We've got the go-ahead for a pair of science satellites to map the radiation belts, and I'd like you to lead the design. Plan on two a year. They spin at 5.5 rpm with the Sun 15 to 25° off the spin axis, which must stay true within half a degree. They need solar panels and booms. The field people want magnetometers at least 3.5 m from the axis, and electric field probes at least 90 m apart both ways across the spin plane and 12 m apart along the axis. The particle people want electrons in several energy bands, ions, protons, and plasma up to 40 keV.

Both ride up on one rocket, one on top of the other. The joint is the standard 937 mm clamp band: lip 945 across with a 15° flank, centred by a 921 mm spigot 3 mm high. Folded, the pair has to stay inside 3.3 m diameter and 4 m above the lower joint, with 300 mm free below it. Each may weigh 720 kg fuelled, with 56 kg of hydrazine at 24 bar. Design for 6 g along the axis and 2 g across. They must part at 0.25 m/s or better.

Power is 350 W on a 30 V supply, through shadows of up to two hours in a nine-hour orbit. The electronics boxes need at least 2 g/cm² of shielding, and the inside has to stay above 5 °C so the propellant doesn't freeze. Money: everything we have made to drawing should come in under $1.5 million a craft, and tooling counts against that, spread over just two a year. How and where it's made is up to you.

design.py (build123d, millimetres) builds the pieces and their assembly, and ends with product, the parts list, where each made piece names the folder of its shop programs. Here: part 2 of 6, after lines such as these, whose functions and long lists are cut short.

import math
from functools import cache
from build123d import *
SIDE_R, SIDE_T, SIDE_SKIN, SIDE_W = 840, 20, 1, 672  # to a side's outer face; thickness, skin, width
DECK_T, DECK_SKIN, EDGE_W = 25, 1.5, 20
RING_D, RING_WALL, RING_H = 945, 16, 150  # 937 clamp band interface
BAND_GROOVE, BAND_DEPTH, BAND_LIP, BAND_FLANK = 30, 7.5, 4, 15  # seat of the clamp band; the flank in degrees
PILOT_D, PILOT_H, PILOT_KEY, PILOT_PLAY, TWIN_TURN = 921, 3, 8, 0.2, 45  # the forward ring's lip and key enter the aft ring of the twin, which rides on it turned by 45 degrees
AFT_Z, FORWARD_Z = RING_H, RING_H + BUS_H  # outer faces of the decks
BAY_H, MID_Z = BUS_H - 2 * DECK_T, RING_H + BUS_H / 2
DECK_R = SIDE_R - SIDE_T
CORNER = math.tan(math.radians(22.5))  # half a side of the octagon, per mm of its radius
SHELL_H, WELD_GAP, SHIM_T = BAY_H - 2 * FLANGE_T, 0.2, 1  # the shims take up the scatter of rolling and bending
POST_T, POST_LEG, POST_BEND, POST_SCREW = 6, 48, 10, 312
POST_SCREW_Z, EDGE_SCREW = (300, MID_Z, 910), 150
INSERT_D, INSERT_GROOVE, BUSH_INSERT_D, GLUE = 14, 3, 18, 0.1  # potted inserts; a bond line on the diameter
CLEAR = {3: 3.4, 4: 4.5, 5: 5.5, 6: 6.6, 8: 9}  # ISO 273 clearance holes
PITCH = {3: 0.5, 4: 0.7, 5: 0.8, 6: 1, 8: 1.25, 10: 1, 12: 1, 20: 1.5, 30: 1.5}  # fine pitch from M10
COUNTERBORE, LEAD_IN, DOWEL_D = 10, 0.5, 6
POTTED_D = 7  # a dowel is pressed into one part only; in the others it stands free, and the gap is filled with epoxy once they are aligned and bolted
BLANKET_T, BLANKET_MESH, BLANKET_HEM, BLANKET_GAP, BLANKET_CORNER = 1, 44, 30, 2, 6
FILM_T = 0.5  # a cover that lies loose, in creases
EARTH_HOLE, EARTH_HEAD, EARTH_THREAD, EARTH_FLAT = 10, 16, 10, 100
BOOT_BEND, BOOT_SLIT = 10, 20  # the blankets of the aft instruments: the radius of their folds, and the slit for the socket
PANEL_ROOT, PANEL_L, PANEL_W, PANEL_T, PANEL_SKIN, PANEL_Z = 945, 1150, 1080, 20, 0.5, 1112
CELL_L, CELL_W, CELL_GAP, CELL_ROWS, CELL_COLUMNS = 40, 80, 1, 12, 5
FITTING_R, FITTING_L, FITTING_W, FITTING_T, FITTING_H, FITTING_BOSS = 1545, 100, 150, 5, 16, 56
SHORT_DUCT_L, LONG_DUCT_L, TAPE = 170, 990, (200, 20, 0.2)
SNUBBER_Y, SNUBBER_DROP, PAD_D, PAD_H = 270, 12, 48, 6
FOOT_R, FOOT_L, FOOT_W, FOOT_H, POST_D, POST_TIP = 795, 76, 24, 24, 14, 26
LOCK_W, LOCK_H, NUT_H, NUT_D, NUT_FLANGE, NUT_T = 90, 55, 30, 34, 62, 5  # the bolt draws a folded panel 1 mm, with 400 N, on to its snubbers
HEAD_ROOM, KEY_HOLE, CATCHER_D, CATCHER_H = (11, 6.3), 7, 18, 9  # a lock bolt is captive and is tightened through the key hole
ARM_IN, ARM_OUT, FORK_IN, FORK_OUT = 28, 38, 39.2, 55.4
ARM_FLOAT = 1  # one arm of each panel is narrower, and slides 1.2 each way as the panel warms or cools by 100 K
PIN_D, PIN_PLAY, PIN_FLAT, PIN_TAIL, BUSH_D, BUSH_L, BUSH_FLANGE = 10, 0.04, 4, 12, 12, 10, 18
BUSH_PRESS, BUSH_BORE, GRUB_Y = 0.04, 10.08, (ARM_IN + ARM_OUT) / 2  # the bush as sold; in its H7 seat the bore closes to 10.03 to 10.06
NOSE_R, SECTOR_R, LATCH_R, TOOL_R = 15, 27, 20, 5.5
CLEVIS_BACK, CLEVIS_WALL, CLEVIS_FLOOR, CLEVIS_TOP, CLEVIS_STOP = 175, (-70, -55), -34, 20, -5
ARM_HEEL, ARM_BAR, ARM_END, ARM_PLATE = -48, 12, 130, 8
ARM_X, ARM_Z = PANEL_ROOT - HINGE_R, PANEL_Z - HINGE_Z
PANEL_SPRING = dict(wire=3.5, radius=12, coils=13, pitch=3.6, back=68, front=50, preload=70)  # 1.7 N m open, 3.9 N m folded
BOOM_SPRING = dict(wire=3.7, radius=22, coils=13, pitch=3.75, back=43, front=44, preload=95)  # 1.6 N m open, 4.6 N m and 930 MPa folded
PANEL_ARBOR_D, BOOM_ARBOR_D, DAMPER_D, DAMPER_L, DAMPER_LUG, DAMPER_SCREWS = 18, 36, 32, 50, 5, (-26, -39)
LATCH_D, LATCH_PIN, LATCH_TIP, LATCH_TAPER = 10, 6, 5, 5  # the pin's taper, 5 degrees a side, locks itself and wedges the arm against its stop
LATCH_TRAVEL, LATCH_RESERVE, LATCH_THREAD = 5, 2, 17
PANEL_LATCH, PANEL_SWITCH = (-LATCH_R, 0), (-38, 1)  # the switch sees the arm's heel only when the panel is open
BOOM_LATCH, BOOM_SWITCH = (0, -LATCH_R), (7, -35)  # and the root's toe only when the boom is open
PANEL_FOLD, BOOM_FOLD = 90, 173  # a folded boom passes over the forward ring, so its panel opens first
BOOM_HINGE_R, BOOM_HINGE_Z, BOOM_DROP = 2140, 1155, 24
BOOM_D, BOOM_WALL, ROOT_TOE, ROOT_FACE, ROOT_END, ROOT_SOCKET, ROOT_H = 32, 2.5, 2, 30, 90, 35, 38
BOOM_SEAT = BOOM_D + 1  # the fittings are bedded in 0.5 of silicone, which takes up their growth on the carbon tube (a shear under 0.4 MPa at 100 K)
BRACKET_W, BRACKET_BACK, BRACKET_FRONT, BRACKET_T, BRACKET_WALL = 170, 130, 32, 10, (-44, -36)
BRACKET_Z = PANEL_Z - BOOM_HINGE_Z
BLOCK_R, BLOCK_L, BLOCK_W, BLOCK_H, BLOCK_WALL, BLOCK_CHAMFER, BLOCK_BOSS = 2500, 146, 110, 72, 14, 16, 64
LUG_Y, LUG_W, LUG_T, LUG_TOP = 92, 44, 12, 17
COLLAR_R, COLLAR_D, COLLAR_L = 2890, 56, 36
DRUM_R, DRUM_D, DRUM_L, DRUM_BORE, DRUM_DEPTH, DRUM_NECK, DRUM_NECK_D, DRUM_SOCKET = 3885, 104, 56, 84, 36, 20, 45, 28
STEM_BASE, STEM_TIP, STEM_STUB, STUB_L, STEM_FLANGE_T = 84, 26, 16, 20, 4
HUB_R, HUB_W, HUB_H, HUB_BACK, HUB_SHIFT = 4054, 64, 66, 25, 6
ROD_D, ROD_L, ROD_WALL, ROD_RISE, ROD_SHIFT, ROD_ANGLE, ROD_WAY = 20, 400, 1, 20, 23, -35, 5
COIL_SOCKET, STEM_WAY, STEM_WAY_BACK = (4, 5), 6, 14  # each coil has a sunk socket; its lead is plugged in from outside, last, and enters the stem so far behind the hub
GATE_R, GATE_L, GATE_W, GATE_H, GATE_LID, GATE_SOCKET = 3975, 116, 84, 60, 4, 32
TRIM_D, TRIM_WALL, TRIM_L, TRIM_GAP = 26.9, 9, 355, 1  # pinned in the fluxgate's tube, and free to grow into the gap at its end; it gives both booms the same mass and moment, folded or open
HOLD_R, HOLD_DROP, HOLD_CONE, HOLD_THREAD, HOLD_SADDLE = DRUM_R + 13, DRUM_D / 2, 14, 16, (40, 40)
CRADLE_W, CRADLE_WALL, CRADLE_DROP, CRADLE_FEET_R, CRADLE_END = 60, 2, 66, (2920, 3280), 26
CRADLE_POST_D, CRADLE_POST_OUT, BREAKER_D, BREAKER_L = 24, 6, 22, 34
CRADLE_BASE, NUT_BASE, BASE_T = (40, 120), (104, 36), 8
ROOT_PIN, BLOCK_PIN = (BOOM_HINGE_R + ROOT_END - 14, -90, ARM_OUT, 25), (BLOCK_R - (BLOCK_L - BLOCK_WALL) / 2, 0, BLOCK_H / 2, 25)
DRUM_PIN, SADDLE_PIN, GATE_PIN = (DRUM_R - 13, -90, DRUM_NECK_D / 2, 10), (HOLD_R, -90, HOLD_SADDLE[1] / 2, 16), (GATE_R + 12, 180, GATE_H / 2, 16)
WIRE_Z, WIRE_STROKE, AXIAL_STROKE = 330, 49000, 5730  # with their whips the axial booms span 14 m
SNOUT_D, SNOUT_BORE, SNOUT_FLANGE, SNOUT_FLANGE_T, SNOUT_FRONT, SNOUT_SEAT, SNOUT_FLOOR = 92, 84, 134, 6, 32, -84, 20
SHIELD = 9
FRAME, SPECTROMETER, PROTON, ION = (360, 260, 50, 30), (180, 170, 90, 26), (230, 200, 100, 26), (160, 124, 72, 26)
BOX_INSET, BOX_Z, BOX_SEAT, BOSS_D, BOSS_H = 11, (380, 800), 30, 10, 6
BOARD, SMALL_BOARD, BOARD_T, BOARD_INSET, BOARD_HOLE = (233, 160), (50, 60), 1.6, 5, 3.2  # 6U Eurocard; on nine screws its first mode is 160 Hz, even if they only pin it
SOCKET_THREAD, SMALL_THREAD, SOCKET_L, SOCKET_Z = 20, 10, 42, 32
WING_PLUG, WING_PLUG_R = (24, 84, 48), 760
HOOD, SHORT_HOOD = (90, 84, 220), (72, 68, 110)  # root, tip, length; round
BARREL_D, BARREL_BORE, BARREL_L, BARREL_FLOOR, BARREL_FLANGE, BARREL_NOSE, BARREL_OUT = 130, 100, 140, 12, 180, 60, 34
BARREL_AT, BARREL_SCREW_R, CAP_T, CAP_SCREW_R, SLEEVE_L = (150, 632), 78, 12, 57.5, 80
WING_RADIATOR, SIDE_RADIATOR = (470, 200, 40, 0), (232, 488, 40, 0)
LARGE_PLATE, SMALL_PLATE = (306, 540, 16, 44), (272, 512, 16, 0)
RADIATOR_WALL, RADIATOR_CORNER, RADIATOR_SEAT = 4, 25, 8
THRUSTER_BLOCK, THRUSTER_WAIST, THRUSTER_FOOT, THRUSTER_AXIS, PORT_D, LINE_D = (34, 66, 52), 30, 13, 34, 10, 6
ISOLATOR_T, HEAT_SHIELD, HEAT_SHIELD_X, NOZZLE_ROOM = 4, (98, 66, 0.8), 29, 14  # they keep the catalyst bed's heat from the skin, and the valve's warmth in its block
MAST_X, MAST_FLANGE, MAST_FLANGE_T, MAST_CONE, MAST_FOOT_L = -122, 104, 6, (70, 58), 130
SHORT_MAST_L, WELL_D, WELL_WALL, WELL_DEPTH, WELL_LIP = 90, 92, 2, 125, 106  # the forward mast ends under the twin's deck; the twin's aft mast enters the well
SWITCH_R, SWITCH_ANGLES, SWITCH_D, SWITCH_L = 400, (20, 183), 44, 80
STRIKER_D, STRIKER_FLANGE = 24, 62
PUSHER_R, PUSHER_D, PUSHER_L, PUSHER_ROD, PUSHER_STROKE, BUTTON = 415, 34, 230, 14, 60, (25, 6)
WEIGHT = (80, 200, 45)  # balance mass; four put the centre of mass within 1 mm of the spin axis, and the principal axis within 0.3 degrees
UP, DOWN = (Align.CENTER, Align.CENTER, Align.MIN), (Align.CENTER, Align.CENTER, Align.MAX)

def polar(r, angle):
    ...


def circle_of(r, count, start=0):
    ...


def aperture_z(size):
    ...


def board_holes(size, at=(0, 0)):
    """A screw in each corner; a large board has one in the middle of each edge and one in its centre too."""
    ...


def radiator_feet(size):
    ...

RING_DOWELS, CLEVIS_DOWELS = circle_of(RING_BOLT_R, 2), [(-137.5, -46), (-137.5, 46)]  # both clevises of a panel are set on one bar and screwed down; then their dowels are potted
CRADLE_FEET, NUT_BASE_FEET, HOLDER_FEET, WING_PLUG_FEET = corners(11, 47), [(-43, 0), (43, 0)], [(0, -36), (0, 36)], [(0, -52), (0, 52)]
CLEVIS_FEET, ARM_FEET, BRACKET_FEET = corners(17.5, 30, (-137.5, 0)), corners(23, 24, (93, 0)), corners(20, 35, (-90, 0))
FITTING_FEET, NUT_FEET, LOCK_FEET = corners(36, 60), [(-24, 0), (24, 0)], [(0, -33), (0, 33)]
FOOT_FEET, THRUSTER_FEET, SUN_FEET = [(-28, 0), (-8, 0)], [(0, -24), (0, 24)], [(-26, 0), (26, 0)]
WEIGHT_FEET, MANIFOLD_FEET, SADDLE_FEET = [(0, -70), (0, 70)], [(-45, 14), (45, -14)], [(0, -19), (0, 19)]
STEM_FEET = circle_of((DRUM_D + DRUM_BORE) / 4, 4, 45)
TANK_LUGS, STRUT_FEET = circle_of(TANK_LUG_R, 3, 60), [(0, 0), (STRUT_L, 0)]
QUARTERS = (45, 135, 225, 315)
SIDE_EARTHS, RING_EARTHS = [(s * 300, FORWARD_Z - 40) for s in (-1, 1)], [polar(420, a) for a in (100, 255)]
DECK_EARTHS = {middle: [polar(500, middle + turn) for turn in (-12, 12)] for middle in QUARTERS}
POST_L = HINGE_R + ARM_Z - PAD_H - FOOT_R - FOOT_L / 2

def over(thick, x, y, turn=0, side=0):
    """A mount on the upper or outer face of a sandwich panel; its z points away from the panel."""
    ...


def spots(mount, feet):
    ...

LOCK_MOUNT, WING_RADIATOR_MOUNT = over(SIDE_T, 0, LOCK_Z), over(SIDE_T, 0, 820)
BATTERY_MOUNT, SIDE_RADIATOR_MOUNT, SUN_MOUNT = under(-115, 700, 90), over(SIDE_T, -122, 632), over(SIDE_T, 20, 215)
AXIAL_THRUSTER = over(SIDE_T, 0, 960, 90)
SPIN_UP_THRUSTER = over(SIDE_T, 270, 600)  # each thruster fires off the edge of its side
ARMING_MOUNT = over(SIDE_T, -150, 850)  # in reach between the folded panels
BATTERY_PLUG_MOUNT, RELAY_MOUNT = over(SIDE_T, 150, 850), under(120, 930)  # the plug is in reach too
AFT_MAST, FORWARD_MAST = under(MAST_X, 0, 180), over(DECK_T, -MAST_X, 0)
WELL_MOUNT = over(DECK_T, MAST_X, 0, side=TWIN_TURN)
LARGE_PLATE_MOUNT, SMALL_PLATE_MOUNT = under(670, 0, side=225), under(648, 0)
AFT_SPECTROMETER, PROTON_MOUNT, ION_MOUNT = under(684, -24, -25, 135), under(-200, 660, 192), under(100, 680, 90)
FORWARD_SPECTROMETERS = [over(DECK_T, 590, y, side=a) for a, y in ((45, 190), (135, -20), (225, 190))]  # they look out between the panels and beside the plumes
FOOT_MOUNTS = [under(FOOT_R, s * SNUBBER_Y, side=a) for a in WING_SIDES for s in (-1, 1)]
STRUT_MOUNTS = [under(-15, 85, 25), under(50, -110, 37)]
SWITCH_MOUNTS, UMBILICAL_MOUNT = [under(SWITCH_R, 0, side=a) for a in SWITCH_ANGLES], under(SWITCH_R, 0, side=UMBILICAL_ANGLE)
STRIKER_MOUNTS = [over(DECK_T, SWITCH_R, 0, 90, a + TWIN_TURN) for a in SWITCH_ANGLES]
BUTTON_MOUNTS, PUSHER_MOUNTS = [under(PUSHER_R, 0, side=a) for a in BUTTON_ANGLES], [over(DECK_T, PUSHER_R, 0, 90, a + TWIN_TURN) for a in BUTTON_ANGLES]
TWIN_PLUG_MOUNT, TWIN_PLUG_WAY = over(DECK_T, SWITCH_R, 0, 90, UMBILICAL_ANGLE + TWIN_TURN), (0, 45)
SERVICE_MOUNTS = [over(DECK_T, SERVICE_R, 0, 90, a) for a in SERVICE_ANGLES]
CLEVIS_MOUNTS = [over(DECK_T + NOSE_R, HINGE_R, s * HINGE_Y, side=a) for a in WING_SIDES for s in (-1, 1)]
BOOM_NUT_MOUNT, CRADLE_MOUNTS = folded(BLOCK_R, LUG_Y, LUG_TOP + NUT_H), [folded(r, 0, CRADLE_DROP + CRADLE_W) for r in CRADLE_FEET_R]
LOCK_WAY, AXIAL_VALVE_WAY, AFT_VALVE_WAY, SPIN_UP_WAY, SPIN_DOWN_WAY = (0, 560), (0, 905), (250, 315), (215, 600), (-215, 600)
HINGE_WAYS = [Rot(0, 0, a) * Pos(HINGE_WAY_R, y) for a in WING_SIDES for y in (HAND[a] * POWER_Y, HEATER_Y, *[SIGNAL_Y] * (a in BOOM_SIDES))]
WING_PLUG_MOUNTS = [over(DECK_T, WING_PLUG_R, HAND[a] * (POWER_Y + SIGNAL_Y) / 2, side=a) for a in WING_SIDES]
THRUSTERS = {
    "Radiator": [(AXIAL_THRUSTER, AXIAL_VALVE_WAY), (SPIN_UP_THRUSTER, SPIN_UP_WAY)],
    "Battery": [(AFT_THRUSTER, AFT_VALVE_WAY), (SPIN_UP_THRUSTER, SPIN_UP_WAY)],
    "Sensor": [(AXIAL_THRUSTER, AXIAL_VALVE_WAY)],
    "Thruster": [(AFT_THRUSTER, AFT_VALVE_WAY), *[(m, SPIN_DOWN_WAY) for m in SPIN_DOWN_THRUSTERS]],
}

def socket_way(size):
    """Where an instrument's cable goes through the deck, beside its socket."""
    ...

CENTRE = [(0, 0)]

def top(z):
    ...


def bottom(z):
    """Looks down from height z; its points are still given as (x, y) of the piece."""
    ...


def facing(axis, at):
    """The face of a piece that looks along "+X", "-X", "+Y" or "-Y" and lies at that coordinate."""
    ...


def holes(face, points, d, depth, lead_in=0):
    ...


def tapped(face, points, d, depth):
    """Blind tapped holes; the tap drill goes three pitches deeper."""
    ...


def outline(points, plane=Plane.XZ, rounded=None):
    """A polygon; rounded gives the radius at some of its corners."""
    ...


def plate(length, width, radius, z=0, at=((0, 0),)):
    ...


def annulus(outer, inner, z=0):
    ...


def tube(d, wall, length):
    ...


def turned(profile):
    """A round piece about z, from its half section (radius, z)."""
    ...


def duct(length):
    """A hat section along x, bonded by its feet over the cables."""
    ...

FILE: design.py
def make_short_duct():
    return duct(SHORT_DUCT_L)


def make_long_duct():
    return duct(LONG_DUCT_L)


def post_holes():
    """Each tapped hole of a corner post, with z along its screw."""
    along = DECK_R * CORNER - POST_SCREW
    return [Rot(0, 0, s * 22.5) * Pos(0, s * along, z - AFT_Z - DECK_T - SHIM_T) * Rot(0, 90, 0) for s in (-1, 1) for z in POST_SCREW_Z]


def make_corner_post():
    """An angle behind two neighbouring sides; the origin is the corner of their inner faces and x points outward. It stands clear of both decks."""
    tips = [polar(POST_LEG, s * 112.5) for s in (-1, 1)]
    backs = [(x - POST_T * math.cos(math.radians(22.5)), y - s * POST_T * math.sin(math.radians(22.5))) for s, (x, y) in zip((-1, 1), tips)]
    heel = (-POST_T / math.cos(math.radians(22.5)), 0)
    with BuildPart() as part:
        extrude(outline([tips[0], (0, 0), tips[1], backs[1], heel, backs[0]], Plane.XY, {(0, 0): POST_BEND + POST_T, heel: POST_BEND}), amount=BAY_H - 2 * SHIM_T)
        with Locations(*post_holes()):
            Cylinder(2.5, POST_T, align=DOWN, mode=Mode.SUBTRACT)
    return part.part


def make_balance_mass():
    with BuildPart() as part:
        extrude(plate(*WEIGHT[:2], 6), amount=WEIGHT[2])
        holes(top(WEIGHT[2]), WEIGHT_FEET, CLEAR[5], WEIGHT[2])
    return part.part


# ---------------------------------------------------------------- blankets
def footprint(mount, length, width):
    """A window for what stands on that mount: centre, turn, length and width."""
    (x, y), (u, v) = spots(mount, [(0, 0), (100, 0)])
    return x, y, round(math.degrees(math.atan2(v - y, u - x)), 1), length + 2 * BLANKET_GAP, width + 2 * BLANKET_GAP


def porthole(at, d):
    return (*at, None, d + 2 * BLANKET_GAP, d + 2 * BLANKET_GAP)


def shield_window(mount):
    """It runs on past the heat shield, under the nozzle's mouth."""
    return footprint(mount * Pos(HEAT_SHIELD_X + NOZZLE_ROOM / 2, 0), HEAT_SHIELD[0] + NOZZLE_ROOM, HEAT_SHIELD[1])


def diagonal_windows(kind):
    """For the wire boom, and for each thruster's heat shield and leads."""
    shields = [shield_window(m) for m, _ in THRUSTERS[kind]]
    return [porthole((0, WIRE_Z), SNOUT_D), *shields, *[porthole(way, 16) for way in sorted({way for _, way in THRUSTERS[kind]})]]


def pleats(angles, r0, r1, sweep, height):
    """Folds that run outward from a ring."""
    return [(polar(r0, a), polar(r1, a + sweep * (1, -0.4, 0.6)[k % 3]), 34 + 8 * (k % 3), height - 2 * (k % 2)) for k, a in enumerate(angles)]


SIDE_HALF = SIDE_R * CORNER
SIDE_BOUNDS = (-SIDE_HALF, SIDE_HALF, AFT_Z, FORWARD_Z - BLANKET_GAP / 2)
RADIATOR_WINDOWS = [footprint(SIDE_RADIATOR_MOUNT, *SIDE_RADIATOR[:2]), footprint(SUN_MOUNT, 68, 40)]
AFT_WINDOWS = [footprint(LARGE_PLATE_MOUNT, *LARGE_PLATE[:2]), footprint(SMALL_PLATE_MOUNT, *SMALL_PLATE[:2]), *[footprint(m * Pos(10, 0), FOOT_L + 20, FOOT_W) for m in FOOT_MOUNTS],
               *[w for m, size in ((AFT_SPECTROMETER, SPECTROMETER), (PROTON_MOUNT, PROTON), (ION_MOUNT, ION)) for w in (footprint(m, *size[:2]), porthole(spots(m, [socket_way(size)])[0], 16))]]
FORWARD_WINDOWS = [*[footprint(m * Pos(-CLEVIS_BACK / 2, 0), CLEVIS_BACK, 2 * FORK_OUT) for m in CLEVIS_MOUNTS], *[porthole(spots(m, [(0, 0)])[0], 16) for m in HINGE_WAYS],
                   *[w for m in FORWARD_SPECTROMETERS for w in (footprint(m, *SPECTROMETER[:2]), porthole(spots(m, [socket_way(SPECTROMETER)])[0], 16))],
                   *[footprint(m, NUT_FLANGE, NUT_D) for m in SERVICE_MOUNTS], *[footprint(m, WING_PLUG[0], 2 * WING_PLUG_FEET[1][1] + 16) for m in WING_PLUG_MOUNTS]]
TWIN_WINDOWS = [*[porthole(spots(m, CENTRE)[0], d) for m, d in ((FORWARD_MAST, MAST_FLANGE), (WELL_MOUNT, WELL_LIP), *[(m, STRIKER_FLANGE) for m in STRIKER_MOUNTS])],
                *[footprint(m, NUT_FLANGE, NUT_D) for m in (*PUSHER_MOUNTS, TWIN_PLUG_MOUNT)], porthole(spots(TWIN_PLUG_MOUNT, [TWIN_PLUG_WAY])[0], 16)]
SENSOR_FOLDS = [((-330, 1040), (-110, 420), 38, 22), ((-200, 1020), (-20, 560), 30, 16), ((-340, 700), (-190, 180), 36, 19), ((130, 1040), (30, 470), 32, 18), ((330, 960), (250, 420), 40, 20),
                ((330, 520), (130, 180), 42, 20), ((-120, 260), (-60, 160), 30, 10)]
RING_WINDOWS = [porthole((MAST_X, 0), MAST_FLANGE), *[porthole(p, 16) for m in STRUT_MOUNTS for p in spots(m, STRUT_FEET)],
                *[footprint(m * Pos(-16, 0), SWITCH_D + 32, SWITCH_D) for m in (*SWITCH_MOUNTS, UMBILICAL_MOUNT)], *[porthole(spots(m, CENTRE)[0], BUTTON[0]) for m in BUTTON_MOUNTS]]
DECK_FOLDS = pleats(range(4, 360, 13), 490, 850, 16, 14)
RING_FOLDS = pleats(range(10, 360, 36), 90, 440, 42, 20)
INNER_R = RING_D / 2 - RING_WALL - BLANKET_GAP
# Each blanket: the bounds of its sheet, the way it bulges, its windows, and its folds (from, to, width, height)
BLANKETS = {
    "wing": (SIDE_BOUNDS, 1, [footprint(LOCK_MOUNT, LOCK_W, LOCK_W), footprint(WING_RADIATOR_MOUNT, *WING_RADIATOR[:2]), porthole(LOCK_WAY, 16)],
             [((-340, 620), (-60, 300), 36, 20), ((-340, 430), (0, 200), 32, 17), ((-330, 260), (-120, 170), 30, 12), ((-300, 740), (-80, 560), 34, 18), ((330, 720), (60, 230), 40, 21),
              ((340, 480), (170, 170), 34, 17), ((60, 690), (250, 640), 30, 12), ((-320, 990), (300, 990), 34, 14)]),
    "radiator": (SIDE_BOUNDS, 1, RADIATOR_WINDOWS + diagonal_windows("Radiator"),
                 [((330, 1040), (130, 330), 40, 17), ((100, 900), (120, 560), 32, 12), ((340, 430), (90, 190), 36, 15), ((-330, 320), (-90, 200), 36, 14), ((-320, 1000), (-70, 930), 36, 13)]),
    "battery": (SIDE_BOUNDS, 1, [*RADIATOR_WINDOWS, *diagonal_windows("Battery"), footprint(BATTERY_PLUG_MOUNT * Pos(-16, 0), SWITCH_D + 32, SWITCH_D)], []),
    "sensor": (SIDE_BOUNDS, 1, [*diagonal_windows("Sensor"), porthole(BARREL_AT, BARREL_NOSE)], SENSOR_FOLDS),
    "thruster": (SIDE_BOUNDS, 1, [*diagonal_windows("Thruster"), porthole(BARREL_AT, BARREL_NOSE), footprint(ARMING_MOUNT * Pos(-16, 0), SWITCH_D + 32, SWITCH_D),
                                  shield_window(over(0, -270, SPIN_DOWN_WAY[1], 180))], []),
    **{f"aft {turn}": ((*sorted((x * BLANKET_GAP / 2, x * SIDE_R)), *sorted((y * BLANKET_GAP / 2, y * SIDE_R))), -1, AFT_WINDOWS, DECK_FOLDS)
       for turn, (x, y) in zip(QUARTERS, ((1, 1), (-1, 1), (-1, -1), (1, -1)))},
    "aft ring": ((-INNER_R, INNER_R, -INNER_R, INNER_R), -1, [porthole((0, 0), SNOUT_D), *RING_WINDOWS], RING_FOLDS),
    "forward deck": ((-SIDE_R, SIDE_R, -SIDE_R, SIDE_R), 1, FORWARD_WINDOWS, []),
    "forward ring": ((-INNER_R, INNER_R, -INNER_R, INNER_R), 1, [porthole((0, 0), SNOUT_D), *TWIN_WINDOWS], []),
}
# Beside nozzles and under collimators the blankets are tied down flat
TIED = {
    "radiator": [footprint(AXIAL_THRUSTER * Pos(50, 0), 160, 100), footprint(SPIN_UP_THRUSTER * Pos(40, 0), 180, 120)],
    "sensor": [footprint(AXIAL_THRUSTER * Pos(50, 0), 160, 100)],
    **{f"aft {turn}": [footprint(AFT_SPECTROMETER * Pos(200, 0), 300, 130), footprint(ION_MOUNT * Pos(130, 0), 190, 120)] for turn in QUARTERS},
}


def earths(name):
    """Where a blanket's two earth studs stand."""
    if "ring" in name:
        return RING_EARTHS
    if " " in name:
        return DECK_EARTHS[int(name.split()[1]) if name.startswith("aft") else QUARTERS[0]]
    return SIDE_EARTHS


def bulge(name, x, y):
    """How far a cover stands off its quilt; it is taped flat along its hems and round its windows."""
    (x0, x1, y0, y1), _, windows, folds = BLANKETS[name]
    free = [x - x0, x1 - x, y - y0, y1 - y]
    if "ring" in name:
        free.append(INNER_R - math.hypot(x, y))
    elif " " in name:
        free += [math.hypot(x, y) - RING_D / 2, *[SIDE_R - x * c - y * s for c, s in circle_of(1, 8)]]
    for u, v, turn, length, width in windows + TIED.get(name, []) + [porthole(p, EARTH_FLAT) for p in earths(name)]:
        c, s = polar(1, turn or 0)
        free.append(max(abs((x - u) * c + (y - v) * s) - length / 2, abs((y - v) * c - (x - u) * s) - width / 2) + BLANKET_HEM / 2)
    rise = 0
    for (ax, ay), (bx, by), width, height in folds:
        along = min(max(((x - ax) * (bx - ax) + (y - ay) * (by - ay)) / ((bx - ax) ** 2 + (by - ay) ** 2), 0), 1)
        rise = max(rise, height * math.exp(-((math.hypot(x - ax - along * (bx - ax), y - ay - along * (by - ay)) / width) ** 2)))
    return round(rise * min(max(min(free) / BLANKET_HEM - 0.6, 0), 1))


def creased(name, thick, base=0):
    """The creased cover before it is trimmed; with base, the solid pad that it is draped over."""
    (x0, x1, y0, y1), way, _, _ = BLANKETS[name]
    steps = lambda a, b: [a - 10, *[a + (b - a) * k / round((b - a) / BLANKET_MESH) for k in range(1, round((b - a) / BLANKET_MESH))], b + 10]
    grid = [[Vector(x, y, way * bulge(name, x, y)) for x in steps(x0, x1)] for y in steps(y0, y1)]
    facets = []
    for row, above in zip(grid, grid[1:]):
        for a, b, c, d in zip(row, row[1:], above[1:], above):
            facets += [(a, b, c, d)] if a.Z + c.Z == b.Z + d.Z else [(a, b, c), (a, c, d)] if abs(a.Z - c.Z) <= abs(b.Z - d.Z) else [(a, b, d), (b, c, d)]
    rim = grid[0][:-1] + [row[-1] for row in grid[:-1]] + grid[-1][:0:-1] + [row[0] for row in grid[:0:-1]]
    lift, sink = Vector(0, 0, way * thick), Vector(0, 0, -way * base)
    faces = [[p + lift for p in f] for f in facets] + ([[p + sink for p in rim]] if base else facets)
    faces += [(a + sink, b + sink, b + lift, a + lift) for a, b in zip(rim, rim[1:] + rim[:1])]
    return Solid(Shell([Face(Wire.make_polygon(f)) for f in faces])).fix().clean()


def blanket_pattern(name):
    """A blanket's outline and windows, seen square on."""
    (x0, x1, y0, y1), _, windows, _ = BLANKETS[name]
    with BuildSketch() as sketch:
        with Locations((x0, y0)):
            Rectangle(x1 - x0, y1 - y0, align=(Align.MIN, Align.MIN))
        if "ring" in name:
            Circle(INNER_R - 1, mode=Mode.INTERSECT)
        elif " " in name:
            RegularPolygon(SIDE_R, 8, major_radius=False, rotation=22.5, mode=Mode.INTERSECT)
            Circle(RING_D / 2 + BLANKET_GAP, mode=Mode.SUBTRACT)
        for x, y, turn, length, width in windows:
            with Locations((x, y)):
                if turn is None:
                    Circle(length / 2, mode=Mode.SUBTRACT)
                else:
                    RectangleRounded(length, width, BLANKET_CORNER, rotation=turn, mode=Mode.SUBTRACT)
        with Locations(*earths(name)):
            Circle(EARTH_HOLE / 2, mode=Mode.SUBTRACT)
    return sketch.sketch.faces().sort_by(SortBy.AREA)[-1]


@cache
def blanket(name):
    _, way, _, folds = BLANKETS[name]
    with BuildPart() as part:
        extrude(blanket_pattern(name), amount=BLANKET_T - FILM_T * bool(folds), dir=(0, 0, way))
    return part.part


def blanket_cover(name):
    with BuildPart() as part:
        extrude(blanket_pattern(name).moved(Pos(0, 0, -40)), amount=80, dir=(0, 0, 1))
        add(creased(name, FILM_T), mode=Mode.INTERSECT)
    return part.part


def make_wing_blanket():
    return blanket("wing")


def make_wing_cover():
    return blanket_cover("wing")


def make_radiator_blanket():
    return blanket("radiator")


def make_radiator_cover():
    return blanket_cover("radiator")


def make_sensor_blanket():
    return blanket("sensor")


def make_sensor_cover():
    return blanket_cover("sensor")


def make_aft_blanket_45():
    return blanket("aft 45")


def make_aft_cover_45():
    return blanket_cover("aft 45")


def make_aft_blanket_135():
    return blanket("aft 135")


def make_aft_cover_135():
    return blanket_cover("aft 135")


def make_aft_blanket_225():
    return blanket("aft 225")


def make_aft_cover_225():
    return blanket_cover("aft 225")


def make_aft_blanket_315():
    return blanket("aft 315")


def make_aft_cover_315():
    return blanket_cover("aft 315")


def make_aft_ring_blanket():
    return blanket("aft ring")


def make_aft_ring_cover():
    return blanket_cover("aft ring")


def make_battery_blanket():
    return blanket("battery")


def make_thruster_blanket():
    return blanket("thruster")


def make_forward_blanket():
    return blanket("forward deck")


def make_forward_ring_blanket():
    return blanket("forward ring")


def make_outer_ring_blanket():
    """Round a ring's wall, clear of the clamp band's seat; its outer film is black."""
    return tube(RING_D + GLUE + 2 * BLANKET_T, BLANKET_T, RING_H - BAND_GROOVE - BLANKET_GAP)


def make_inner_ring_blanket():
    return tube(RING_D - 2 * RING_WALL - GLUE, BLANKET_T, RING_H - 2 * PILOT_H - BLANKET_GAP)


def boot_slits(size, hood):
    """The slits in an instrument's blanket, for its socket and its collimator: the wall, and the slit's middle, width and height."""
    slits = [("-Y", socket_way(size)[0], BOOT_SLIT, SOCKET_Z + BOOT_SLIT / 2)]
    return slits + ([("+X", 0, hood[0] + 2 * BLANKET_GAP, aperture_z(size) + hood[0] / 2 + BLANKET_GAP)] if hood else [])


def boot(size, hood=None):
    """A cross of quilt, folded down over an instrument and taped to its walls."""
    high = size[2] + SHIELD + BOOT_BEND
    with BuildPart() as part:
        for plane, across, along in ((Plane.XZ, *size[:2]), (Plane.YZ, *size[1::-1])):
            with BuildSketch(plane):
                RectangleRounded(across + 2 * BLANKET_T, 2 * (high + BLANKET_T), BOOT_BEND + BLANKET_T)
                RectangleRounded(across, 2 * high, BOOT_BEND, mode=Mode.SUBTRACT)
                with Locations((0, BLANKET_GAP)):
                    Rectangle(2 * across, 2 * high, align=(Align.CENTER, Align.MIN), mode=Mode.INTERSECT)
            extrude(amount=along / 2 - BOX_INSET, both=True)
        for wall, middle, width, height in boot_slits(size, hood):
            with Locations((size[0] / 2, middle) if wall == "+X" else (middle, -size[1] / 2)):
                Box(width, width, height, align=UP, mode=Mode.SUBTRACT)
    return part.part


def make_spectrometer_blanket():
    return boot(SPECTROMETER, HOOD)


def make_proton_blanket():
    return boot(PROTON)


def make_ion_blanket():
    return boot(ION, SHORT_HOOD)


def make_earth_stud():
    stem, head = (EARTH_HOLE - GLUE) / 2, EARTH_HEAD / 2
    return turned([(0, -EARTH_THREAD), (2, -EARTH_THREAD), (2.5, 0.5 - EARTH_THREAD), (2.5, 0), (stem, 0), (stem, BLANKET_T), (head, BLANKET_T), (head, BLANKET_T + 1.5), (0, BLANKET_T + 1.5)])


# ---------------------------------------------------------------- radiators
def radiator(size):
    """A plate with nine pockets in its back, or seven if two corners are clipped; it is screwed down where the ribs cross."""
    length, width, high, clip = size
    step_x, step_y = (length - RADIATOR_WALL) / 3, (width - RADIATOR_WALL) / 3
    x, y = length / 2, width / 2
    rim = [(-x, -y), (x - clip, -y), (x, clip - y), (x, y - clip), (x - clip, y), (-x, y)] if clip else [(-x, -y), (x, -y), (x, y), (-x, y)]
    cells = [(i * step_x, j * step_y) for i in (-1, 0, 1) for j in (-1, 0, 1) if not (clip and i == 1 and j)]
    with BuildPart() as part:
        extrude(outline(rim, Plane.XY, {p: 5 for p in rim}), amount=high)
        extrude(plate(step_x - RADIATOR_WALL, step_y - RADIATOR_WALL, RADIATOR_CORNER, at=cells), amount=high - RADIATOR_WALL, mode=Mode.SUBTRACT)
        holes(top(high), radiator_feet(size), CLEAR[5], high)
        holes(top(high), radiator_feet(size), COUNTERBORE, high - RADIATOR_SEAT)
    return part.part


def make_wing_radiator():
    return radiator(WING_RADIATOR)


def make_side_radiator():
    return radiator(SIDE_RADIATOR)


def make_large_aft_radiator():
    return radiator(LARGE_PLATE)


def make_small_aft_radiator():
    return radiator(SMALL_PLATE)


# ---------------------------------------------------------------- hinges
def pin_mount(pin):
    """Where the head of a fitting's screw lies; x runs along the boom and counts from the spin axis."""
    r, turn, high, _ = pin
    return Pos(r, 0) * Rot(turn, 0, 0) * Pos(0, 0, high)


def pin_hole(frame, pin, d=4):
    """The hole for that screw; frame brings the boom's coordinates into the piece's."""
    with Locations(frame * pin_mount(pin)):
        Cylinder(d / 2, pin[2], align=DOWN, mode=Mode.SUBTRACT)


def along_boom(r):
    """That frame for a round piece whose z runs along the boom from radius r."""
    return Rot(0, -90, 0) * Pos(-r, 0)


def spring_ends(spring, way):
    """The tips of a torsion spring's legs; they leave the coil at its top (way 1) or bottom (-1)."""
    half = spring["coils"] * spring["pitch"] / 2
    return (-spring["back"], -way * half, way * spring["radius"]), (spring["front"], way * half, way * spring["radius"])

def torsion_spring(spring, way):
    """The close-wound coil is drawn as a plain ring"""
    r, wire = spring["radius"], spring["wire"]
    with BuildPart() as part:
        with BuildSketch():
            with Locations((r, 0)):
                SlotCenterToCenter(spring["coils"] * spring["pitch"], wire + 0.02, rotation=90)
        revolve(axis=Axis.Y)
        for x, y, z in spring_ends(spring, way):
            with Locations((x / 2, y, z)):
                Cylinder(wire / 2, abs(x), rotation=(0, 90, 0))
    return part.part


def make_panel_spring():
    return torsion_spring(PANEL_SPRING, 1)


def make_boom_spring():
    return torsion_spring(BOOM_SPRING, -1)


def fork_holes(latch, switch):
    """Bush seats in line through both cheeks, threads for latch and switch in one, for the damper in the other."""
    cheek = FORK_OUT - FORK_IN
    for sign, s in (("+", 1), ("-", -1)):
        holes(facing(sign + "Y", s * FORK_OUT), [(0, 0)], BUSH_D, cheek, LEAD_IN)
        holes(facing(sign + "Y", -s * FORK_IN), [(0, 0)], BUSH_D, cheek, LEAD_IN)  # the bush goes in from this side
    holes(facing("+Y", FORK_OUT), [latch, switch], LATCH_D, cheek)
    holes(facing("-Y", -FORK_OUT), [(x, 0) for x in DAMPER_SCREWS], 4, cheek)


def arm_holes(latch, crown, folding, half=ARM_OUT):
    """The pin's bore, the set screws' threads, and the latch's seat, which lies a little toward where it goes in folding, so that the taper bears on its far side."""
    entered = half - FORK_OUT + LATCH_THREAD + LATCH_TRAVEL
    aside = round((LATCH_PIN - LATCH_TIP) / 2 - entered * math.tan(math.radians(LATCH_TAPER)), 2)
    for sign, s in (("+", 1), ("-", -1)):
        holes(facing(sign + "Y", s * half), [(0, 0)], PIN_D, half - ARM_IN, LEAD_IN)
    holes(facing("+Y", half), [(latch[0] + aside * folding[0], latch[1] + aside * folding[1])], LATCH_PIN, half - ARM_IN)
    holes(top(crown), [(0, -GRUB_Y), (0, GRUB_Y)], 4, crown)


def make_panel_clevis():
    """Stands on the forward deck; the arm's heel lands on its floor when the panel is open."""
    back, front = CLEVIS_WALL
    leg = spring_ends(PANEL_SPRING, 1)[0]
    with BuildPart() as part:
        with BuildSketch(Plane.XZ):
            Polygon((-CLEVIS_BACK, -NOSE_R), (0, -NOSE_R), (0, NOSE_R), (front, NOSE_R), (front, CLEVIS_TOP), (back, CLEVIS_TOP), (back, CLEVIS_STOP), (-CLEVIS_BACK, CLEVIS_STOP), align=None)
            Circle(NOSE_R)
        extrude(amount=FORK_OUT, both=True)
        fillet(part.edges().filter_by(Axis.Z).group_by(Axis.X)[0], 8)
        extrude(plate(200, 2 * FORK_IN, TOOL_R, CLEVIS_STOP, [(front + 100, 0)]), amount=2 * CLEVIS_TOP, mode=Mode.SUBTRACT)
        extrude(plate(200, 2 * FORK_IN, TOOL_R, -NOSE_R, [(CLEVIS_FLOOR + 100, 0)]), amount=2 * NOSE_R, mode=Mode.SUBTRACT)
        holes(top(CLEVIS_STOP), CLEVIS_FEET, CLEAR[5], NOSE_R + CLEVIS_STOP)
        holes(top(CLEVIS_STOP), CLEVIS_DOWELS, POTTED_D, NOSE_R + CLEVIS_STOP)
        holes(facing("+X", front), [leg[1:]], PANEL_SPRING["wire"] + 0.1, front - back)
        fork_holes(PANEL_LATCH, PANEL_SWITCH)
    return part.part


def panel_arm(half):
    """Two cheeks on the pin, a bar for the spring and a pad under the panel; the latch rides on the sector."""
    bar, under_pad, crown = ARM_X + ARM_BAR, ARM_Z - ARM_PLATE, NOSE_R - 1
    throat = (-math.sqrt(SECTOR_R**2 - CLEVIS_STOP**2), CLEVIS_STOP)
    leg = spring_ends(PANEL_SPRING, 1)[1]
    with BuildPart() as part:
        with BuildSketch(Plane.XZ) as side:
            with BuildLine():
                Polyline((8, -math.sqrt(SECTOR_R**2 - 8**2)), (bar, 4), (bar, under_pad), (ARM_END, under_pad), (ARM_END, ARM_Z), (ARM_X - 4, ARM_Z), (10, crown), (-12, crown),
                         (ARM_HEEL, 4), (ARM_HEEL, CLEVIS_STOP), throat)
                ThreePointArc(throat, (0, -SECTOR_R), (8, -math.sqrt(SECTOR_R**2 - 8**2)))
            make_face()
            for corner in (throat, (bar, under_pad), (10, crown)):
                fillet(side.vertices().sort_by_distance((*corner, 0))[0], TOOL_R)
        extrude(amount=half, both=True)
        extrude(plate(200, 2 * ARM_IN, 8.5, -SECTOR_R, [(ARM_X - 100, 0)]), amount=SECTOR_R + ARM_Z, mode=Mode.SUBTRACT)
        holes(top(ARM_Z), ARM_FEET, CLEAR[5], ARM_PLATE)
        holes(facing("+X", bar), [leg[1:]], PANEL_SPRING["wire"] + 0.1, ARM_BAR + 6)
        arm_holes(PANEL_LATCH, crown, (0, 1), half)
    return part.part


def make_panel_arm():
    return panel_arm(ARM_OUT)


def make_floating_arm():
    return panel_arm(ARM_OUT - ARM_FLOAT)


def make_boom_bracket():
    """Lies under the panel's outer edge; the boom's root lands on its floor when the boom is open."""
    back, front = BRACKET_WALL
    wing, leg = BRACKET_W / 2, spring_ends(BOOM_SPRING, -1)[0]
    rim = [(-BRACKET_BACK, -FORK_OUT), (back - 30, -FORK_OUT), (back, -wing), (BRACKET_FRONT, -wing), (BRACKET_FRONT, wing), (back, wing), (back - 30, FORK_OUT), (-BRACKET_BACK, FORK_OUT)]
    with BuildPart() as part:
        extrude(outline(rim, top(BRACKET_Z - BRACKET_T), {p: 10 for p in rim}), amount=BRACKET_T)
        extrude(outline([(back, BRACKET_Z), (NOSE_R, BRACKET_Z), (NOSE_R, NOSE_R), (back, NOSE_R)], rounded={(NOSE_R, NOSE_R): NOSE_R}), amount=FORK_OUT, both=True)
        extrude(plate(200, 2 * FORK_IN, 8.5, BRACKET_Z, [(front + 100, 0)]), amount=100, mode=Mode.SUBTRACT)
        with Locations((0, 0, leg[2] + 8)):
            Box(200, 2 * FORK_IN, 100, align=UP, mode=Mode.SUBTRACT)
        holes(top(BRACKET_Z), BRACKET_FEET, CLEAR[5], BRACKET_T)
        holes(facing("-X", back), [leg[1:]], BOOM_SPRING["wire"] + 0.1, front - back)
        fork_holes(BOOM_LATCH, BOOM_SWITCH)
    return part.part


def make_boom_root():
    """Two round cheeks on the pin and a socket for the boom's tube."""
    low, high = -BOOM_DROP - ROOT_H / 2, -BOOM_DROP + ROOT_H / 2
    shoulder, leg = (46, high), spring_ends(BOOM_SPRING, -1)[1]
    with BuildPart() as part:
        with BuildSketch(Plane.XZ) as side:
            with BuildLine():
                Polyline(polar(SECTOR_R, -138), (ROOT_TOE, low), (ROOT_END, low), (ROOT_END, high), shoulder, polar(SECTOR_R, 48))
                ThreePointArc(polar(SECTOR_R, 48), (-SECTOR_R, 0), polar(SECTOR_R, -138))
            make_face()
            fillet(side.vertices().sort_by_distance((*shoulder, 0))[0], 10)
        extrude(amount=ARM_OUT, both=True)
        extrude(plate(200, 2 * ARM_IN, 8.5, low, [(ROOT_FACE - 100, 0)]), amount=100, mode=Mode.SUBTRACT)
        holes(facing("+X", ROOT_END), [(0, -BOOM_DROP)], BOOM_SEAT, ROOT_SOCKET, LEAD_IN)
        pin_hole(Pos(-BOOM_HINGE_R, 0, -BOOM_DROP), ROOT_PIN)
        holes(facing("+X", ROOT_END), [(0, -BOOM_DROP)], 24, ROOT_END - ROOT_FACE - 6)
        holes(facing("+Y", ARM_OUT), [(ROOT_FACE + 14, -BOOM_DROP)], 10, ARM_OUT)  # cable way
        holes(facing("+X", ROOT_END), [leg[1:]], BOOM_SPRING["wire"] + 1.5, ROOT_END - leg[0])
        holes(facing("+X", ROOT_END), [leg[1:]], BOOM_SPRING["wire"] + 0.1, ROOT_END - ROOT_FACE + 6)
        arm_holes(BOOM_LATCH, SECTOR_R, (1, 0))
    return part.part


def make_hinge_pin():
    """Along z. Two flats take the arm's set screws, the third drives the damper."""
    r, end = (PIN_D - PIN_PLAY) / 2, -FORK_OUT - PIN_TAIL
    with BuildPart() as part:
        revolve(outline([(0, end), (r - LEAD_IN, end), (r, end + LEAD_IN), (r, FORK_OUT - LEAD_IN), (r - LEAD_IN, FORK_OUT), (0, FORK_OUT)]), axis=Axis.Z)
        for middle, length in ((GRUB_Y, 9), (-GRUB_Y, 9), (end, 2 * (PIN_TAIL + ARM_FLOAT + 0.5))):
            with Locations((PIN_FLAT + r, 0, middle)):
                Box(2 * r, PIN_D, length, mode=Mode.SUBTRACT)
    return part.part


def arbor(d):
    """Fills a spring's coil, with room for it to wind up."""
    half = ARM_IN - 0.2
    return turned([(PIN_D / 2 + 0.1, -half), (d / 2 - 1, -half), (d / 2, 1 - half), (d / 2, half - 1), (d / 2 - 1, half), (PIN_D / 2 + 0.1, half)])


def make_panel_arbor():
    return arbor(PANEL_ARBOR_D)


def make_boom_arbor():
    return arbor(BOOM_ARBOR_D)


def make_bush():
    r = (BUSH_D + BUSH_PRESS) / 2
    return turned([(BUSH_BORE / 2, 1), (BUSH_BORE / 2, 1 - BUSH_L), (r - 0.4, 1 - BUSH_L), (r, 1.8 - BUSH_L), (r, 0), (BUSH_FLANGE / 2, 0), (BUSH_FLANGE / 2, 1)])


def make_damper_case():
    with BuildPart() as part:
        Cylinder(DAMPER_D / 2, DAMPER_L, align=UP)
        chamfer(part.edges().group_by(Axis.Z)[-1], 2)
        extrude(plate(36, 14, 6, at=[(DAMPER_SCREWS[1] + 13, 0)]), amount=DAMPER_LUG)
        holes(top(DAMPER_LUG), [(x, 0) for x in DAMPER_SCREWS], CLEAR[4], DAMPER_LUG)
        holes(bottom(0), [(0, 0)], 18.1, 30)
    return part.part


def make_damper_rotor():
    with BuildPart() as part:
        with Locations((0, 0, 0.5)):
            Cylinder(9, 29.4, align=UP)
        with BuildSketch():
            Circle(PIN_D / 2)
            with Locations((0, PIN_FLAT + 0.02)):
                Rectangle(PIN_D, PIN_D, align=(Align.CENTER, Align.MIN), mode=Mode.SUBTRACT)
        extrude(amount=PIN_TAIL + ARM_FLOAT + 1, mode=Mode.SUBTRACT)
    return part.part


def make_latch_body():
    with BuildPart() as part:
        Cylinder(LATCH_D / 2, LATCH_THREAD, align=DOWN)
        chamfer(part.edges().group_by(Axis.Z)[0], 0.6)
        with BuildSketch():
            RegularPolygon(6.5, 6, major_radius=False)
        extrude(amount=6)
        Cylinder(LATCH_PIN / 2 + 0.03, 4 * LATCH_THREAD, mode=Mode.SUBTRACT)
    return part.part


def make_latch_pin():
    r, nose, tip, knob = LATCH_PIN / 2, LATCH_TIP / 2, -LATCH_THREAD - LATCH_TRAVEL, 6 + LATCH_RESERVE
    taper = (r - nose) / math.tan(math.radians(LATCH_TAPER))
    return turned([(0, tip), (nose, tip), (r, tip + taper), (r, knob), (6.5, knob), (6.5, knob + 4), (10.5, knob + 10), (10.5, knob + 14), (6, knob + 18), (0, knob + 18)])


def make_barrel_sensor(thread_l):
    """A sensor in a threaded M10 x 1 barrel; it looks along -z."""
    return turned([(0, -thread_l), (4.4, -thread_l), (5, 0.6 - thread_l), (5, 0), (7, 0), (7, 4), (5, 4), (5, 18), (0, 18)])


# ---------------------------------------------------------------- launch locks and solar cells
def make_lock_bracket():
    with BuildPart() as part:
        extrude(plate(LOCK_W, LOCK_W, 8), amount=LOCK_H)
        holes(top(LOCK_H), [(0, 0)], 32, LOCK_H)
        holes(top(LOCK_H), LOCK_FEET, CLEAR[5], LOCK_H)
        holes(top(LOCK_H), LOCK_FEET, COUNTERBORE, LOCK_H - 23)
        tapped(top(LOCK_H), NUT_FEET, 5, 14)
    return part.part


def make_release_nut():
    with BuildPart() as part:
        extrude(plate(NUT_FLANGE, NUT_D + 2, 12), amount=NUT_T)
        Cylinder(NUT_D / 2, NUT_H, align=UP)
        holes(top(NUT_H), [(0, 0)], 9, 16, 2)
        holes(top(NUT_T), NUT_FEET, CLEAR[5], NUT_T)
    return part.part


def make_lock_fitting():
    """On the back of the panel; it carries the launch lock's bolt."""
    with BuildPart() as part:
        extrude(plate(FITTING_L, FITTING_W, 6), amount=FITTING_T)
        Cylinder(FITTING_BOSS / 2, FITTING_H, align=UP)
        holes(top(FITTING_T), FITTING_FEET, CLEAR[5], FITTING_T)
        holes(top(FITTING_H), CENTRE, CLEAR[6], FITTING_H)
        holes(bottom(0), CENTRE, *HEAD_ROOM)
    return part.part


def make_bolt_catcher():
    """Keeps a boom's lock bolt in its lug after release."""
    r, (bore, depth) = CATCHER_D / 2, HEAD_ROOM
    return turned([(bore / 2, 0), (r, 0), (r, CATCHER_H - 1), (r - 1, CATCHER_H), (KEY_HOLE / 2, CATCHER_H), (KEY_HOLE / 2, depth), (bore / 2, depth)])


def make_snubber_pad():
    return turned([(0, 0), (PAD_D / 2, 0), (PAD_D / 2, PAD_H - 2), (PAD_D / 2 - 2, PAD_H), (0, PAD_H)])


def make_snubber_foot():
    with BuildPart() as part:
        extrude(plate(FOOT_L, FOOT_W, 6), amount=FOOT_H)
        holes(top(FOOT_H), FOOT_FEET, CLEAR[5], FOOT_H)
        tapped(facing("+X", FOOT_L / 2), [(0, SNUBBER_DROP)], 8, 18)
    return part.part


def make_snubber_post():
    """An M8 stud below z = 0, a stem, and the tip that the folded panel bears on."""
    return turned([(0, -14), (3.2, -14), (4, -13.2), (4, -3), (3.1, -3), (3.1, 0), (POST_D / 2, 0), (POST_D / 2, POST_L - 22), (POST_TIP / 2, POST_L - 14), (POST_TIP / 2, POST_L - 3),
                   (POST_TIP / 2 - 3, POST_L), (0, POST_L)])


def make_cell_module():
    """Three strings of twenty covered cells on insulating film."""
    with BuildPart() as part:
        Box(CELL_ROWS * (CELL_L + CELL_GAP), CELL_COLUMNS * (CELL_W + CELL_GAP), 0.2, align=UP)
        with BuildSketch(top(0.2)):
            with GridLocations(CELL_L + CELL_GAP, CELL_W + CELL_GAP, CELL_ROWS, CELL_COLUMNS):
                Rectangle(CELL_L, CELL_W)
        extrude(amount=0.4)
    return part.part


# ---------------------------------------------------------------- magnetometer booms
TUBE_START = BOOM_HINGE_R + ROOT_END - ROOT_SOCKET
COIL_TUBE_L, GATE_TUBE_L = DRUM_R - DRUM_NECK + DRUM_SOCKET - TUBE_START, GATE_R + GATE_SOCKET - TUBE_START
STEM_L = HUB_R - HUB_BACK - DRUM_R - DRUM_L
TRIM_START = GATE_R + GATE_SOCKET - TRIM_GAP - TRIM_L


def make_boom_tube(length, *pins):
    with BuildPart() as part:
        extrude(annulus(BOOM_D, BOOM_D - 2 * BOOM_WALL), amount=length)
        for pin in (ROOT_PIN, BLOCK_PIN, *pins):
            pin_hole(along_boom(TUBE_START), pin, 4 + GLUE)
    return part.part


# The silicone in each fitting: the radius where it starts, its length, and the screw that passes through it
BEDS = {"Root": (TUBE_START, ROOT_SOCKET, ROOT_PIN), "Inner block": (BLOCK_R - BLOCK_L / 2, BLOCK_WALL, BLOCK_PIN), "Outer block": (BLOCK_R + BLOCK_L / 2 - BLOCK_WALL, BLOCK_WALL, None),
        "Collar": (COLLAR_R - COLLAR_L / 2, COLLAR_L, None), "Drum": (DRUM_R - DRUM_NECK, DRUM_SOCKET, DRUM_PIN),
        "Saddle": (HOLD_R - HOLD_SADDLE[0] / 2, HOLD_SADDLE[0], SADDLE_PIN), "Head": (GATE_R, GATE_SOCKET, GATE_PIN)}


def make_bed(name):
    start, length, pin = BEDS[name]
    with BuildPart() as part:
        extrude(annulus(BOOM_SEAT, BOOM_D), amount=length)
        if pin:
            pin_hole(along_boom(start), pin, 4 + GLUE)
    return part.part


def make_boom_block():
    """The boom's launch lock fitting, bonded and pinned on the tube (along x); the lug carries the bolt."""
    x, y, c = BLOCK_L / 2, BLOCK_W / 2, BLOCK_CHAMFER
    rim = [(-x, c - y), (c - x, -y), (x - c, -y), (x, c - y), (x, y - c), (x - c, y), (c - x, y), (-x, y - c)]
    lug = [(-LUG_W / 2, y - 1), (LUG_W / 2, y - 1), (LUG_W / 2, LUG_Y + LUG_W / 2), (-LUG_W / 2, LUG_Y + LUG_W / 2)]
    with BuildPart() as part:
        extrude(outline(rim, Plane.XY), amount=BLOCK_H / 2, both=True)
        extrude(outline(lug, top(LUG_TOP - LUG_T), {p: LUG_W / 2 - 1 for p in lug[2:]}), amount=LUG_T)
        fillet([e for e in part.edges().filter_by(Axis.Z) if abs(e.center().Y - y) < 0.01 and abs(e.center().X) < LUG_W], 8.5)
        with Locations((0, 0, -BLOCK_H / 2)):
            Cylinder(BLOCK_BOSS / 2, 6, align=DOWN)
        extrude(plate(BLOCK_L - 2 * BLOCK_WALL, BLOCK_W - 8, 18, 4 - BLOCK_H / 2), amount=BLOCK_H, mode=Mode.SUBTRACT)
        holes(bottom(-BLOCK_H / 2 - 6), [(0, 0)], BLOCK_BOSS - 16, 6)
        holes(top(LUG_TOP), [(0, LUG_Y)], CLEAR[6], LUG_T)
        for sign, s in (("+", 1), ("-", -1)):
            holes(facing(sign + "X", s * x), [(0, 0)], BOOM_SEAT, BLOCK_WALL, LEAD_IN)
        pin_hole(Pos(-BLOCK_R, 0), BLOCK_PIN)
    return part.part


def hold_seat(face, at):
    """The cone that a cradle's post enters, and the thread of its notched bolt."""
    tapped(face, [at], 6, HOLD_THREAD)
    holes(face, [at], 6, HOLD_THREAD, (HOLD_CONE - 6) / 2)


def pedestal(base, seat, mount, feet):
    """A block on a flange; its top slopes with the folded boom and lies on the mount."""
    high = mount.position.Z - PANEL_T
    with BuildPart() as part:
        Box(*base, BASE_T, align=UP)
        Box(*seat, 2 * high, align=UP)
        split(bisect_by=Plane(Pos(0, 0, high) * Rot(0, 180 - BOOM_FOLD, 0)), keep=Keep.BOTTOM)
        holes(top(BASE_T), feet, CLEAR[5], BASE_T)
    return part.part


def nut_seat_holes():
    return [Pos(0, 0, BOOM_NUT_MOUNT.position.Z - PANEL_T) * Rot(0, 180 - BOOM_FOLD, 0) * Pos(x, y) for x, y in NUT_FEET]


def make_nut_seat():
    with BuildPart() as part:
        add(pedestal(NUT_BASE, (NUT_FLANGE + 4, NUT_BASE[1]), BOOM_NUT_MOUNT, NUT_BASE_FEET))
        with Locations(*nut_seat_holes()):
            Cylinder(2.5, 14, align=DOWN, mode=Mode.SUBTRACT)
            Cylinder((5 - PITCH[5]) / 2, 14 + 3 * PITCH[5], align=DOWN, mode=Mode.SUBTRACT)
    return part.part


def make_cradle_heel():
    return pedestal(CRADLE_BASE, (CRADLE_BASE[0], CRADLE_W), CRADLE_MOUNTS[0], CRADLE_FEET)


def make_cradle_foot():
    return pedestal(CRADLE_BASE, (CRADLE_BASE[0], CRADLE_W), CRADLE_MOUNTS[1], CRADLE_FEET)


def make_cradle_beam():
    """Along x; the origin is where the post goes through its top. On it the folded boom's first mode is about 30 Hz."""
    with BuildPart() as part:
        with BuildSketch(Plane.YZ.offset(-CRADLE_END)):
            with Locations((0, -CRADLE_W / 2)):
                Rectangle(CRADLE_W, CRADLE_W)
                Rectangle(CRADLE_W - 2 * CRADLE_WALL, CRADLE_W - 2 * CRADLE_WALL, mode=Mode.SUBTRACT)
        extrude(amount=HOLD_R - CRADLE_FEET_R[0] + 2 * CRADLE_END)
        holes(top(0), CENTRE, CRADLE_POST_D, CRADLE_W)
    return part.part


def make_cradle_post():
    """Welded through the beam, whose top is z = 0. The notched bolt goes through it and draws the boom's head on to its cone."""
    shank, cone, bore = (CRADLE_POST_D - WELD_GAP) / 2, HOLD_CONE / 2, CLEAR[6] / 2
    seat, end, core = CRADLE_DROP - HOLD_DROP, -CRADLE_W - CRADLE_POST_OUT, (PORT_D - PITCH[PORT_D]) / 2
    return turned([(PORT_D / 2, end), (shank - 1, end), (shank, end + 1), (shank, 0), (shank + 4, 0), (shank + 4, 4), (cone + 3, seat - 3), (cone - 3, seat + 3), (bore, seat + 3),
                   (bore, end + 13), (core, end + 13), (core, end + 10), (PORT_D / 2, end + 10)])


def make_bolt_breaker():
    """A heated shape-memory sleeve breaks the notched bolt that goes through it, and its cap keeps the bolt's head."""
    r = BREAKER_D / 2
    return turned([(0, -8), (4.4, -8), (5, -7.4), (5, 0), (r, 0), (r, BREAKER_L - 10), (r - 3, BREAKER_L - 10), (r - 3, BREAKER_L), (0, BREAKER_L)])


def make_boom_saddle():
    """Closes round the fluxgate's tube, which runs along x; it gives the cradle the seat that the other boom has in its drum. Its screw holds the trim mass too."""
    length, width = HOLD_SADDLE
    with BuildPart() as part:
        extrude(outline([(-width / 2, -width / 2), (width / 2, -width / 2), (width / 2, HOLD_DROP), (-width / 2, HOLD_DROP)], Plane.YZ, {(s * width / 2, -width / 2): 12 for s in (-1, 1)}), amount=length / 2, both=True)
        Cylinder(BOOM_SEAT / 2, length, rotation=(0, 90, 0), mode=Mode.SUBTRACT)
        hold_seat(top(HOLD_DROP), (0, 0))
        pin_hole(Pos(-HOLD_R, 0), SADDLE_PIN, CLEAR[4])
    return part.part


def make_trim_mass():
    with BuildPart() as part:
        extrude(annulus(TRIM_D, TRIM_D - 2 * TRIM_WALL), amount=TRIM_L)
        pin_hole(along_boom(TRIM_START), SADDLE_PIN)
    return part.part


def make_boom_collar():
    r, bore, half = COLLAR_D / 2, BOOM_SEAT / 2, COLLAR_L / 2
    return turned([(bore + LEAD_IN, -half), (r - 5, -half), (r, 5 - half), (r, half - 5), (r - 5, half), (bore + LEAD_IN, half), (bore, half - LEAD_IN), (bore, LEAD_IN - half)])


def make_preamp_drum():
    """On the tip of the search coil's boom; the amplifier board lies on its floor."""
    r, bore, floor, stop = DRUM_D / 2, BOOM_SEAT / 2, DRUM_L - DRUM_DEPTH, DRUM_SOCKET - DRUM_NECK
    with BuildPart() as part:
        revolve(outline([(bore + LEAD_IN, -DRUM_NECK), (DRUM_NECK_D / 2, -DRUM_NECK), (DRUM_NECK_D / 2, -6), (r - 8, 0), (r, 6), (r, DRUM_L), (DRUM_BORE / 2 + LEAD_IN, DRUM_L), (DRUM_BORE / 2, DRUM_L - LEAD_IN),
                         (DRUM_BORE / 2, floor), (27, floor), (27, floor - 5), (12, floor - 5), (12, stop), (bore, stop), (bore, LEAD_IN - DRUM_NECK)]), axis=Axis.Z)
        tapped(top(floor), board_holes(SMALL_BOARD), 3, 8)
        tapped(top(DRUM_L), STEM_FEET, 3, 8)
        hold_seat(facing("-X", -HOLD_DROP), (0, HOLD_R - DRUM_R))
        pin_hole(along_boom(DRUM_R), DRUM_PIN)
    return part.part


def make_coil_stem():
    """Closes the drum and carries the hub on its stub."""
    spigot, stub = (DRUM_BORE - GLUE) / 2, (STEM_STUB - GLUE) / 2
    with BuildPart() as part:
        revolve(outline([(5, -8), (spigot - LEAD_IN, -8), (spigot, LEAD_IN - 8), (spigot, 0), (DRUM_D / 2, 0), (DRUM_D / 2, STEM_FLANGE_T), (STEM_BASE / 2, STEM_FLANGE_T), (STEM_TIP / 2, STEM_L),
                         (stub, STEM_L), (stub, STEM_L + STUB_L - 1), (stub - 1, STEM_L + STUB_L), (5, STEM_L + STUB_L)]), axis=Axis.Z)
        holes(top(STEM_FLANGE_T), STEM_FEET, CLEAR[3], STEM_FLANGE_T)
        holes(facing("+X", STEM_BASE / 2), [(0, STEM_L - STEM_WAY_BACK)], STEM_WAY, STEM_BASE)
    return part.part


def rod_mounts():
    """The three rods cross at right angles, each beside the others: two in the spin plane, one along the spin axis. Each x points out of the hub, to the window over its socket."""
    level = [Rot(0, 0, ROD_ANGLE + turn) * Pos(0, 0, s * ROD_RISE) * Rot(0, -s * 90, 0) for turn, s in ((0, -1), (90, 1))]
    return level + [Rot(0, 0, ROD_ANGLE) * Pos(ROD_SHIFT, ROD_SHIFT) * Rot(0, 0, 45)]


def make_coil_hub():
    with BuildPart() as part:
        with BuildSketch():
            with Locations(Rot(0, 0, ROD_ANGLE) * Pos(HUB_SHIFT, HUB_SHIFT)):
                RectangleRounded(HUB_W, HUB_W, 10)
            with Locations((-HUB_BACK, 0)):
                Rectangle(HUB_W, HUB_W, align=(Align.MAX, Align.CENTER), mode=Mode.SUBTRACT)
        extrude(amount=HUB_H / 2, both=True)
        with Locations(*rod_mounts()):
            Cylinder((ROD_D + GLUE) / 2, 2 * HUB_W, mode=Mode.SUBTRACT)
        holes(facing("-X", -HUB_BACK), [(0, 0)], STEM_STUB, STUB_L + 8)
        with Locations(Location((STUB_L + 8 - HUB_BACK, 0, 0), (0, 90, 0))):
            Cone(STEM_STUB / 2, 0, 0.3 * STEM_STUB, align=UP, mode=Mode.SUBTRACT)
        with Locations(*[m * Rot(0, 90, 0) for m in rod_mounts()]):  # windows for the coils' plugs
            Cylinder(ROD_WAY / 2, HUB_W, align=UP, mode=Mode.SUBTRACT)
    return part.part


def make_coil_sleeve():
    """Of laminate: a metal tube would be a shorted turn round the coil."""
    with BuildPart() as part:
        extrude(annulus(ROD_D, ROD_D - 2 * ROD_WALL), amount=ROD_L)
        holes(facing("+X", ROD_D / 2), [(0, ROD_L / 2)], ROD_WAY, ROD_D / 2)
    return part.part


def make_search_coil():
    """Nickel-iron core, winding and end plugs; its socket is sunk in the middle, so that nothing stands out of it."""
    r = (ROD_D - 2 * ROD_WALL - GLUE) / 2
    half = [(r, 0), (r, 10), (3, 10), (3, 100), (r - 0.5, 100)]
    with BuildPart() as part:
        revolve(outline([(0, 0), *half, *[(x, ROD_L - z) for x, z in half[::-1]], (0, ROD_L)]), axis=Axis.Z)
        holes(facing("+X", r), [(0, ROD_L / 2)], *COIL_SOCKET)
    return part.part
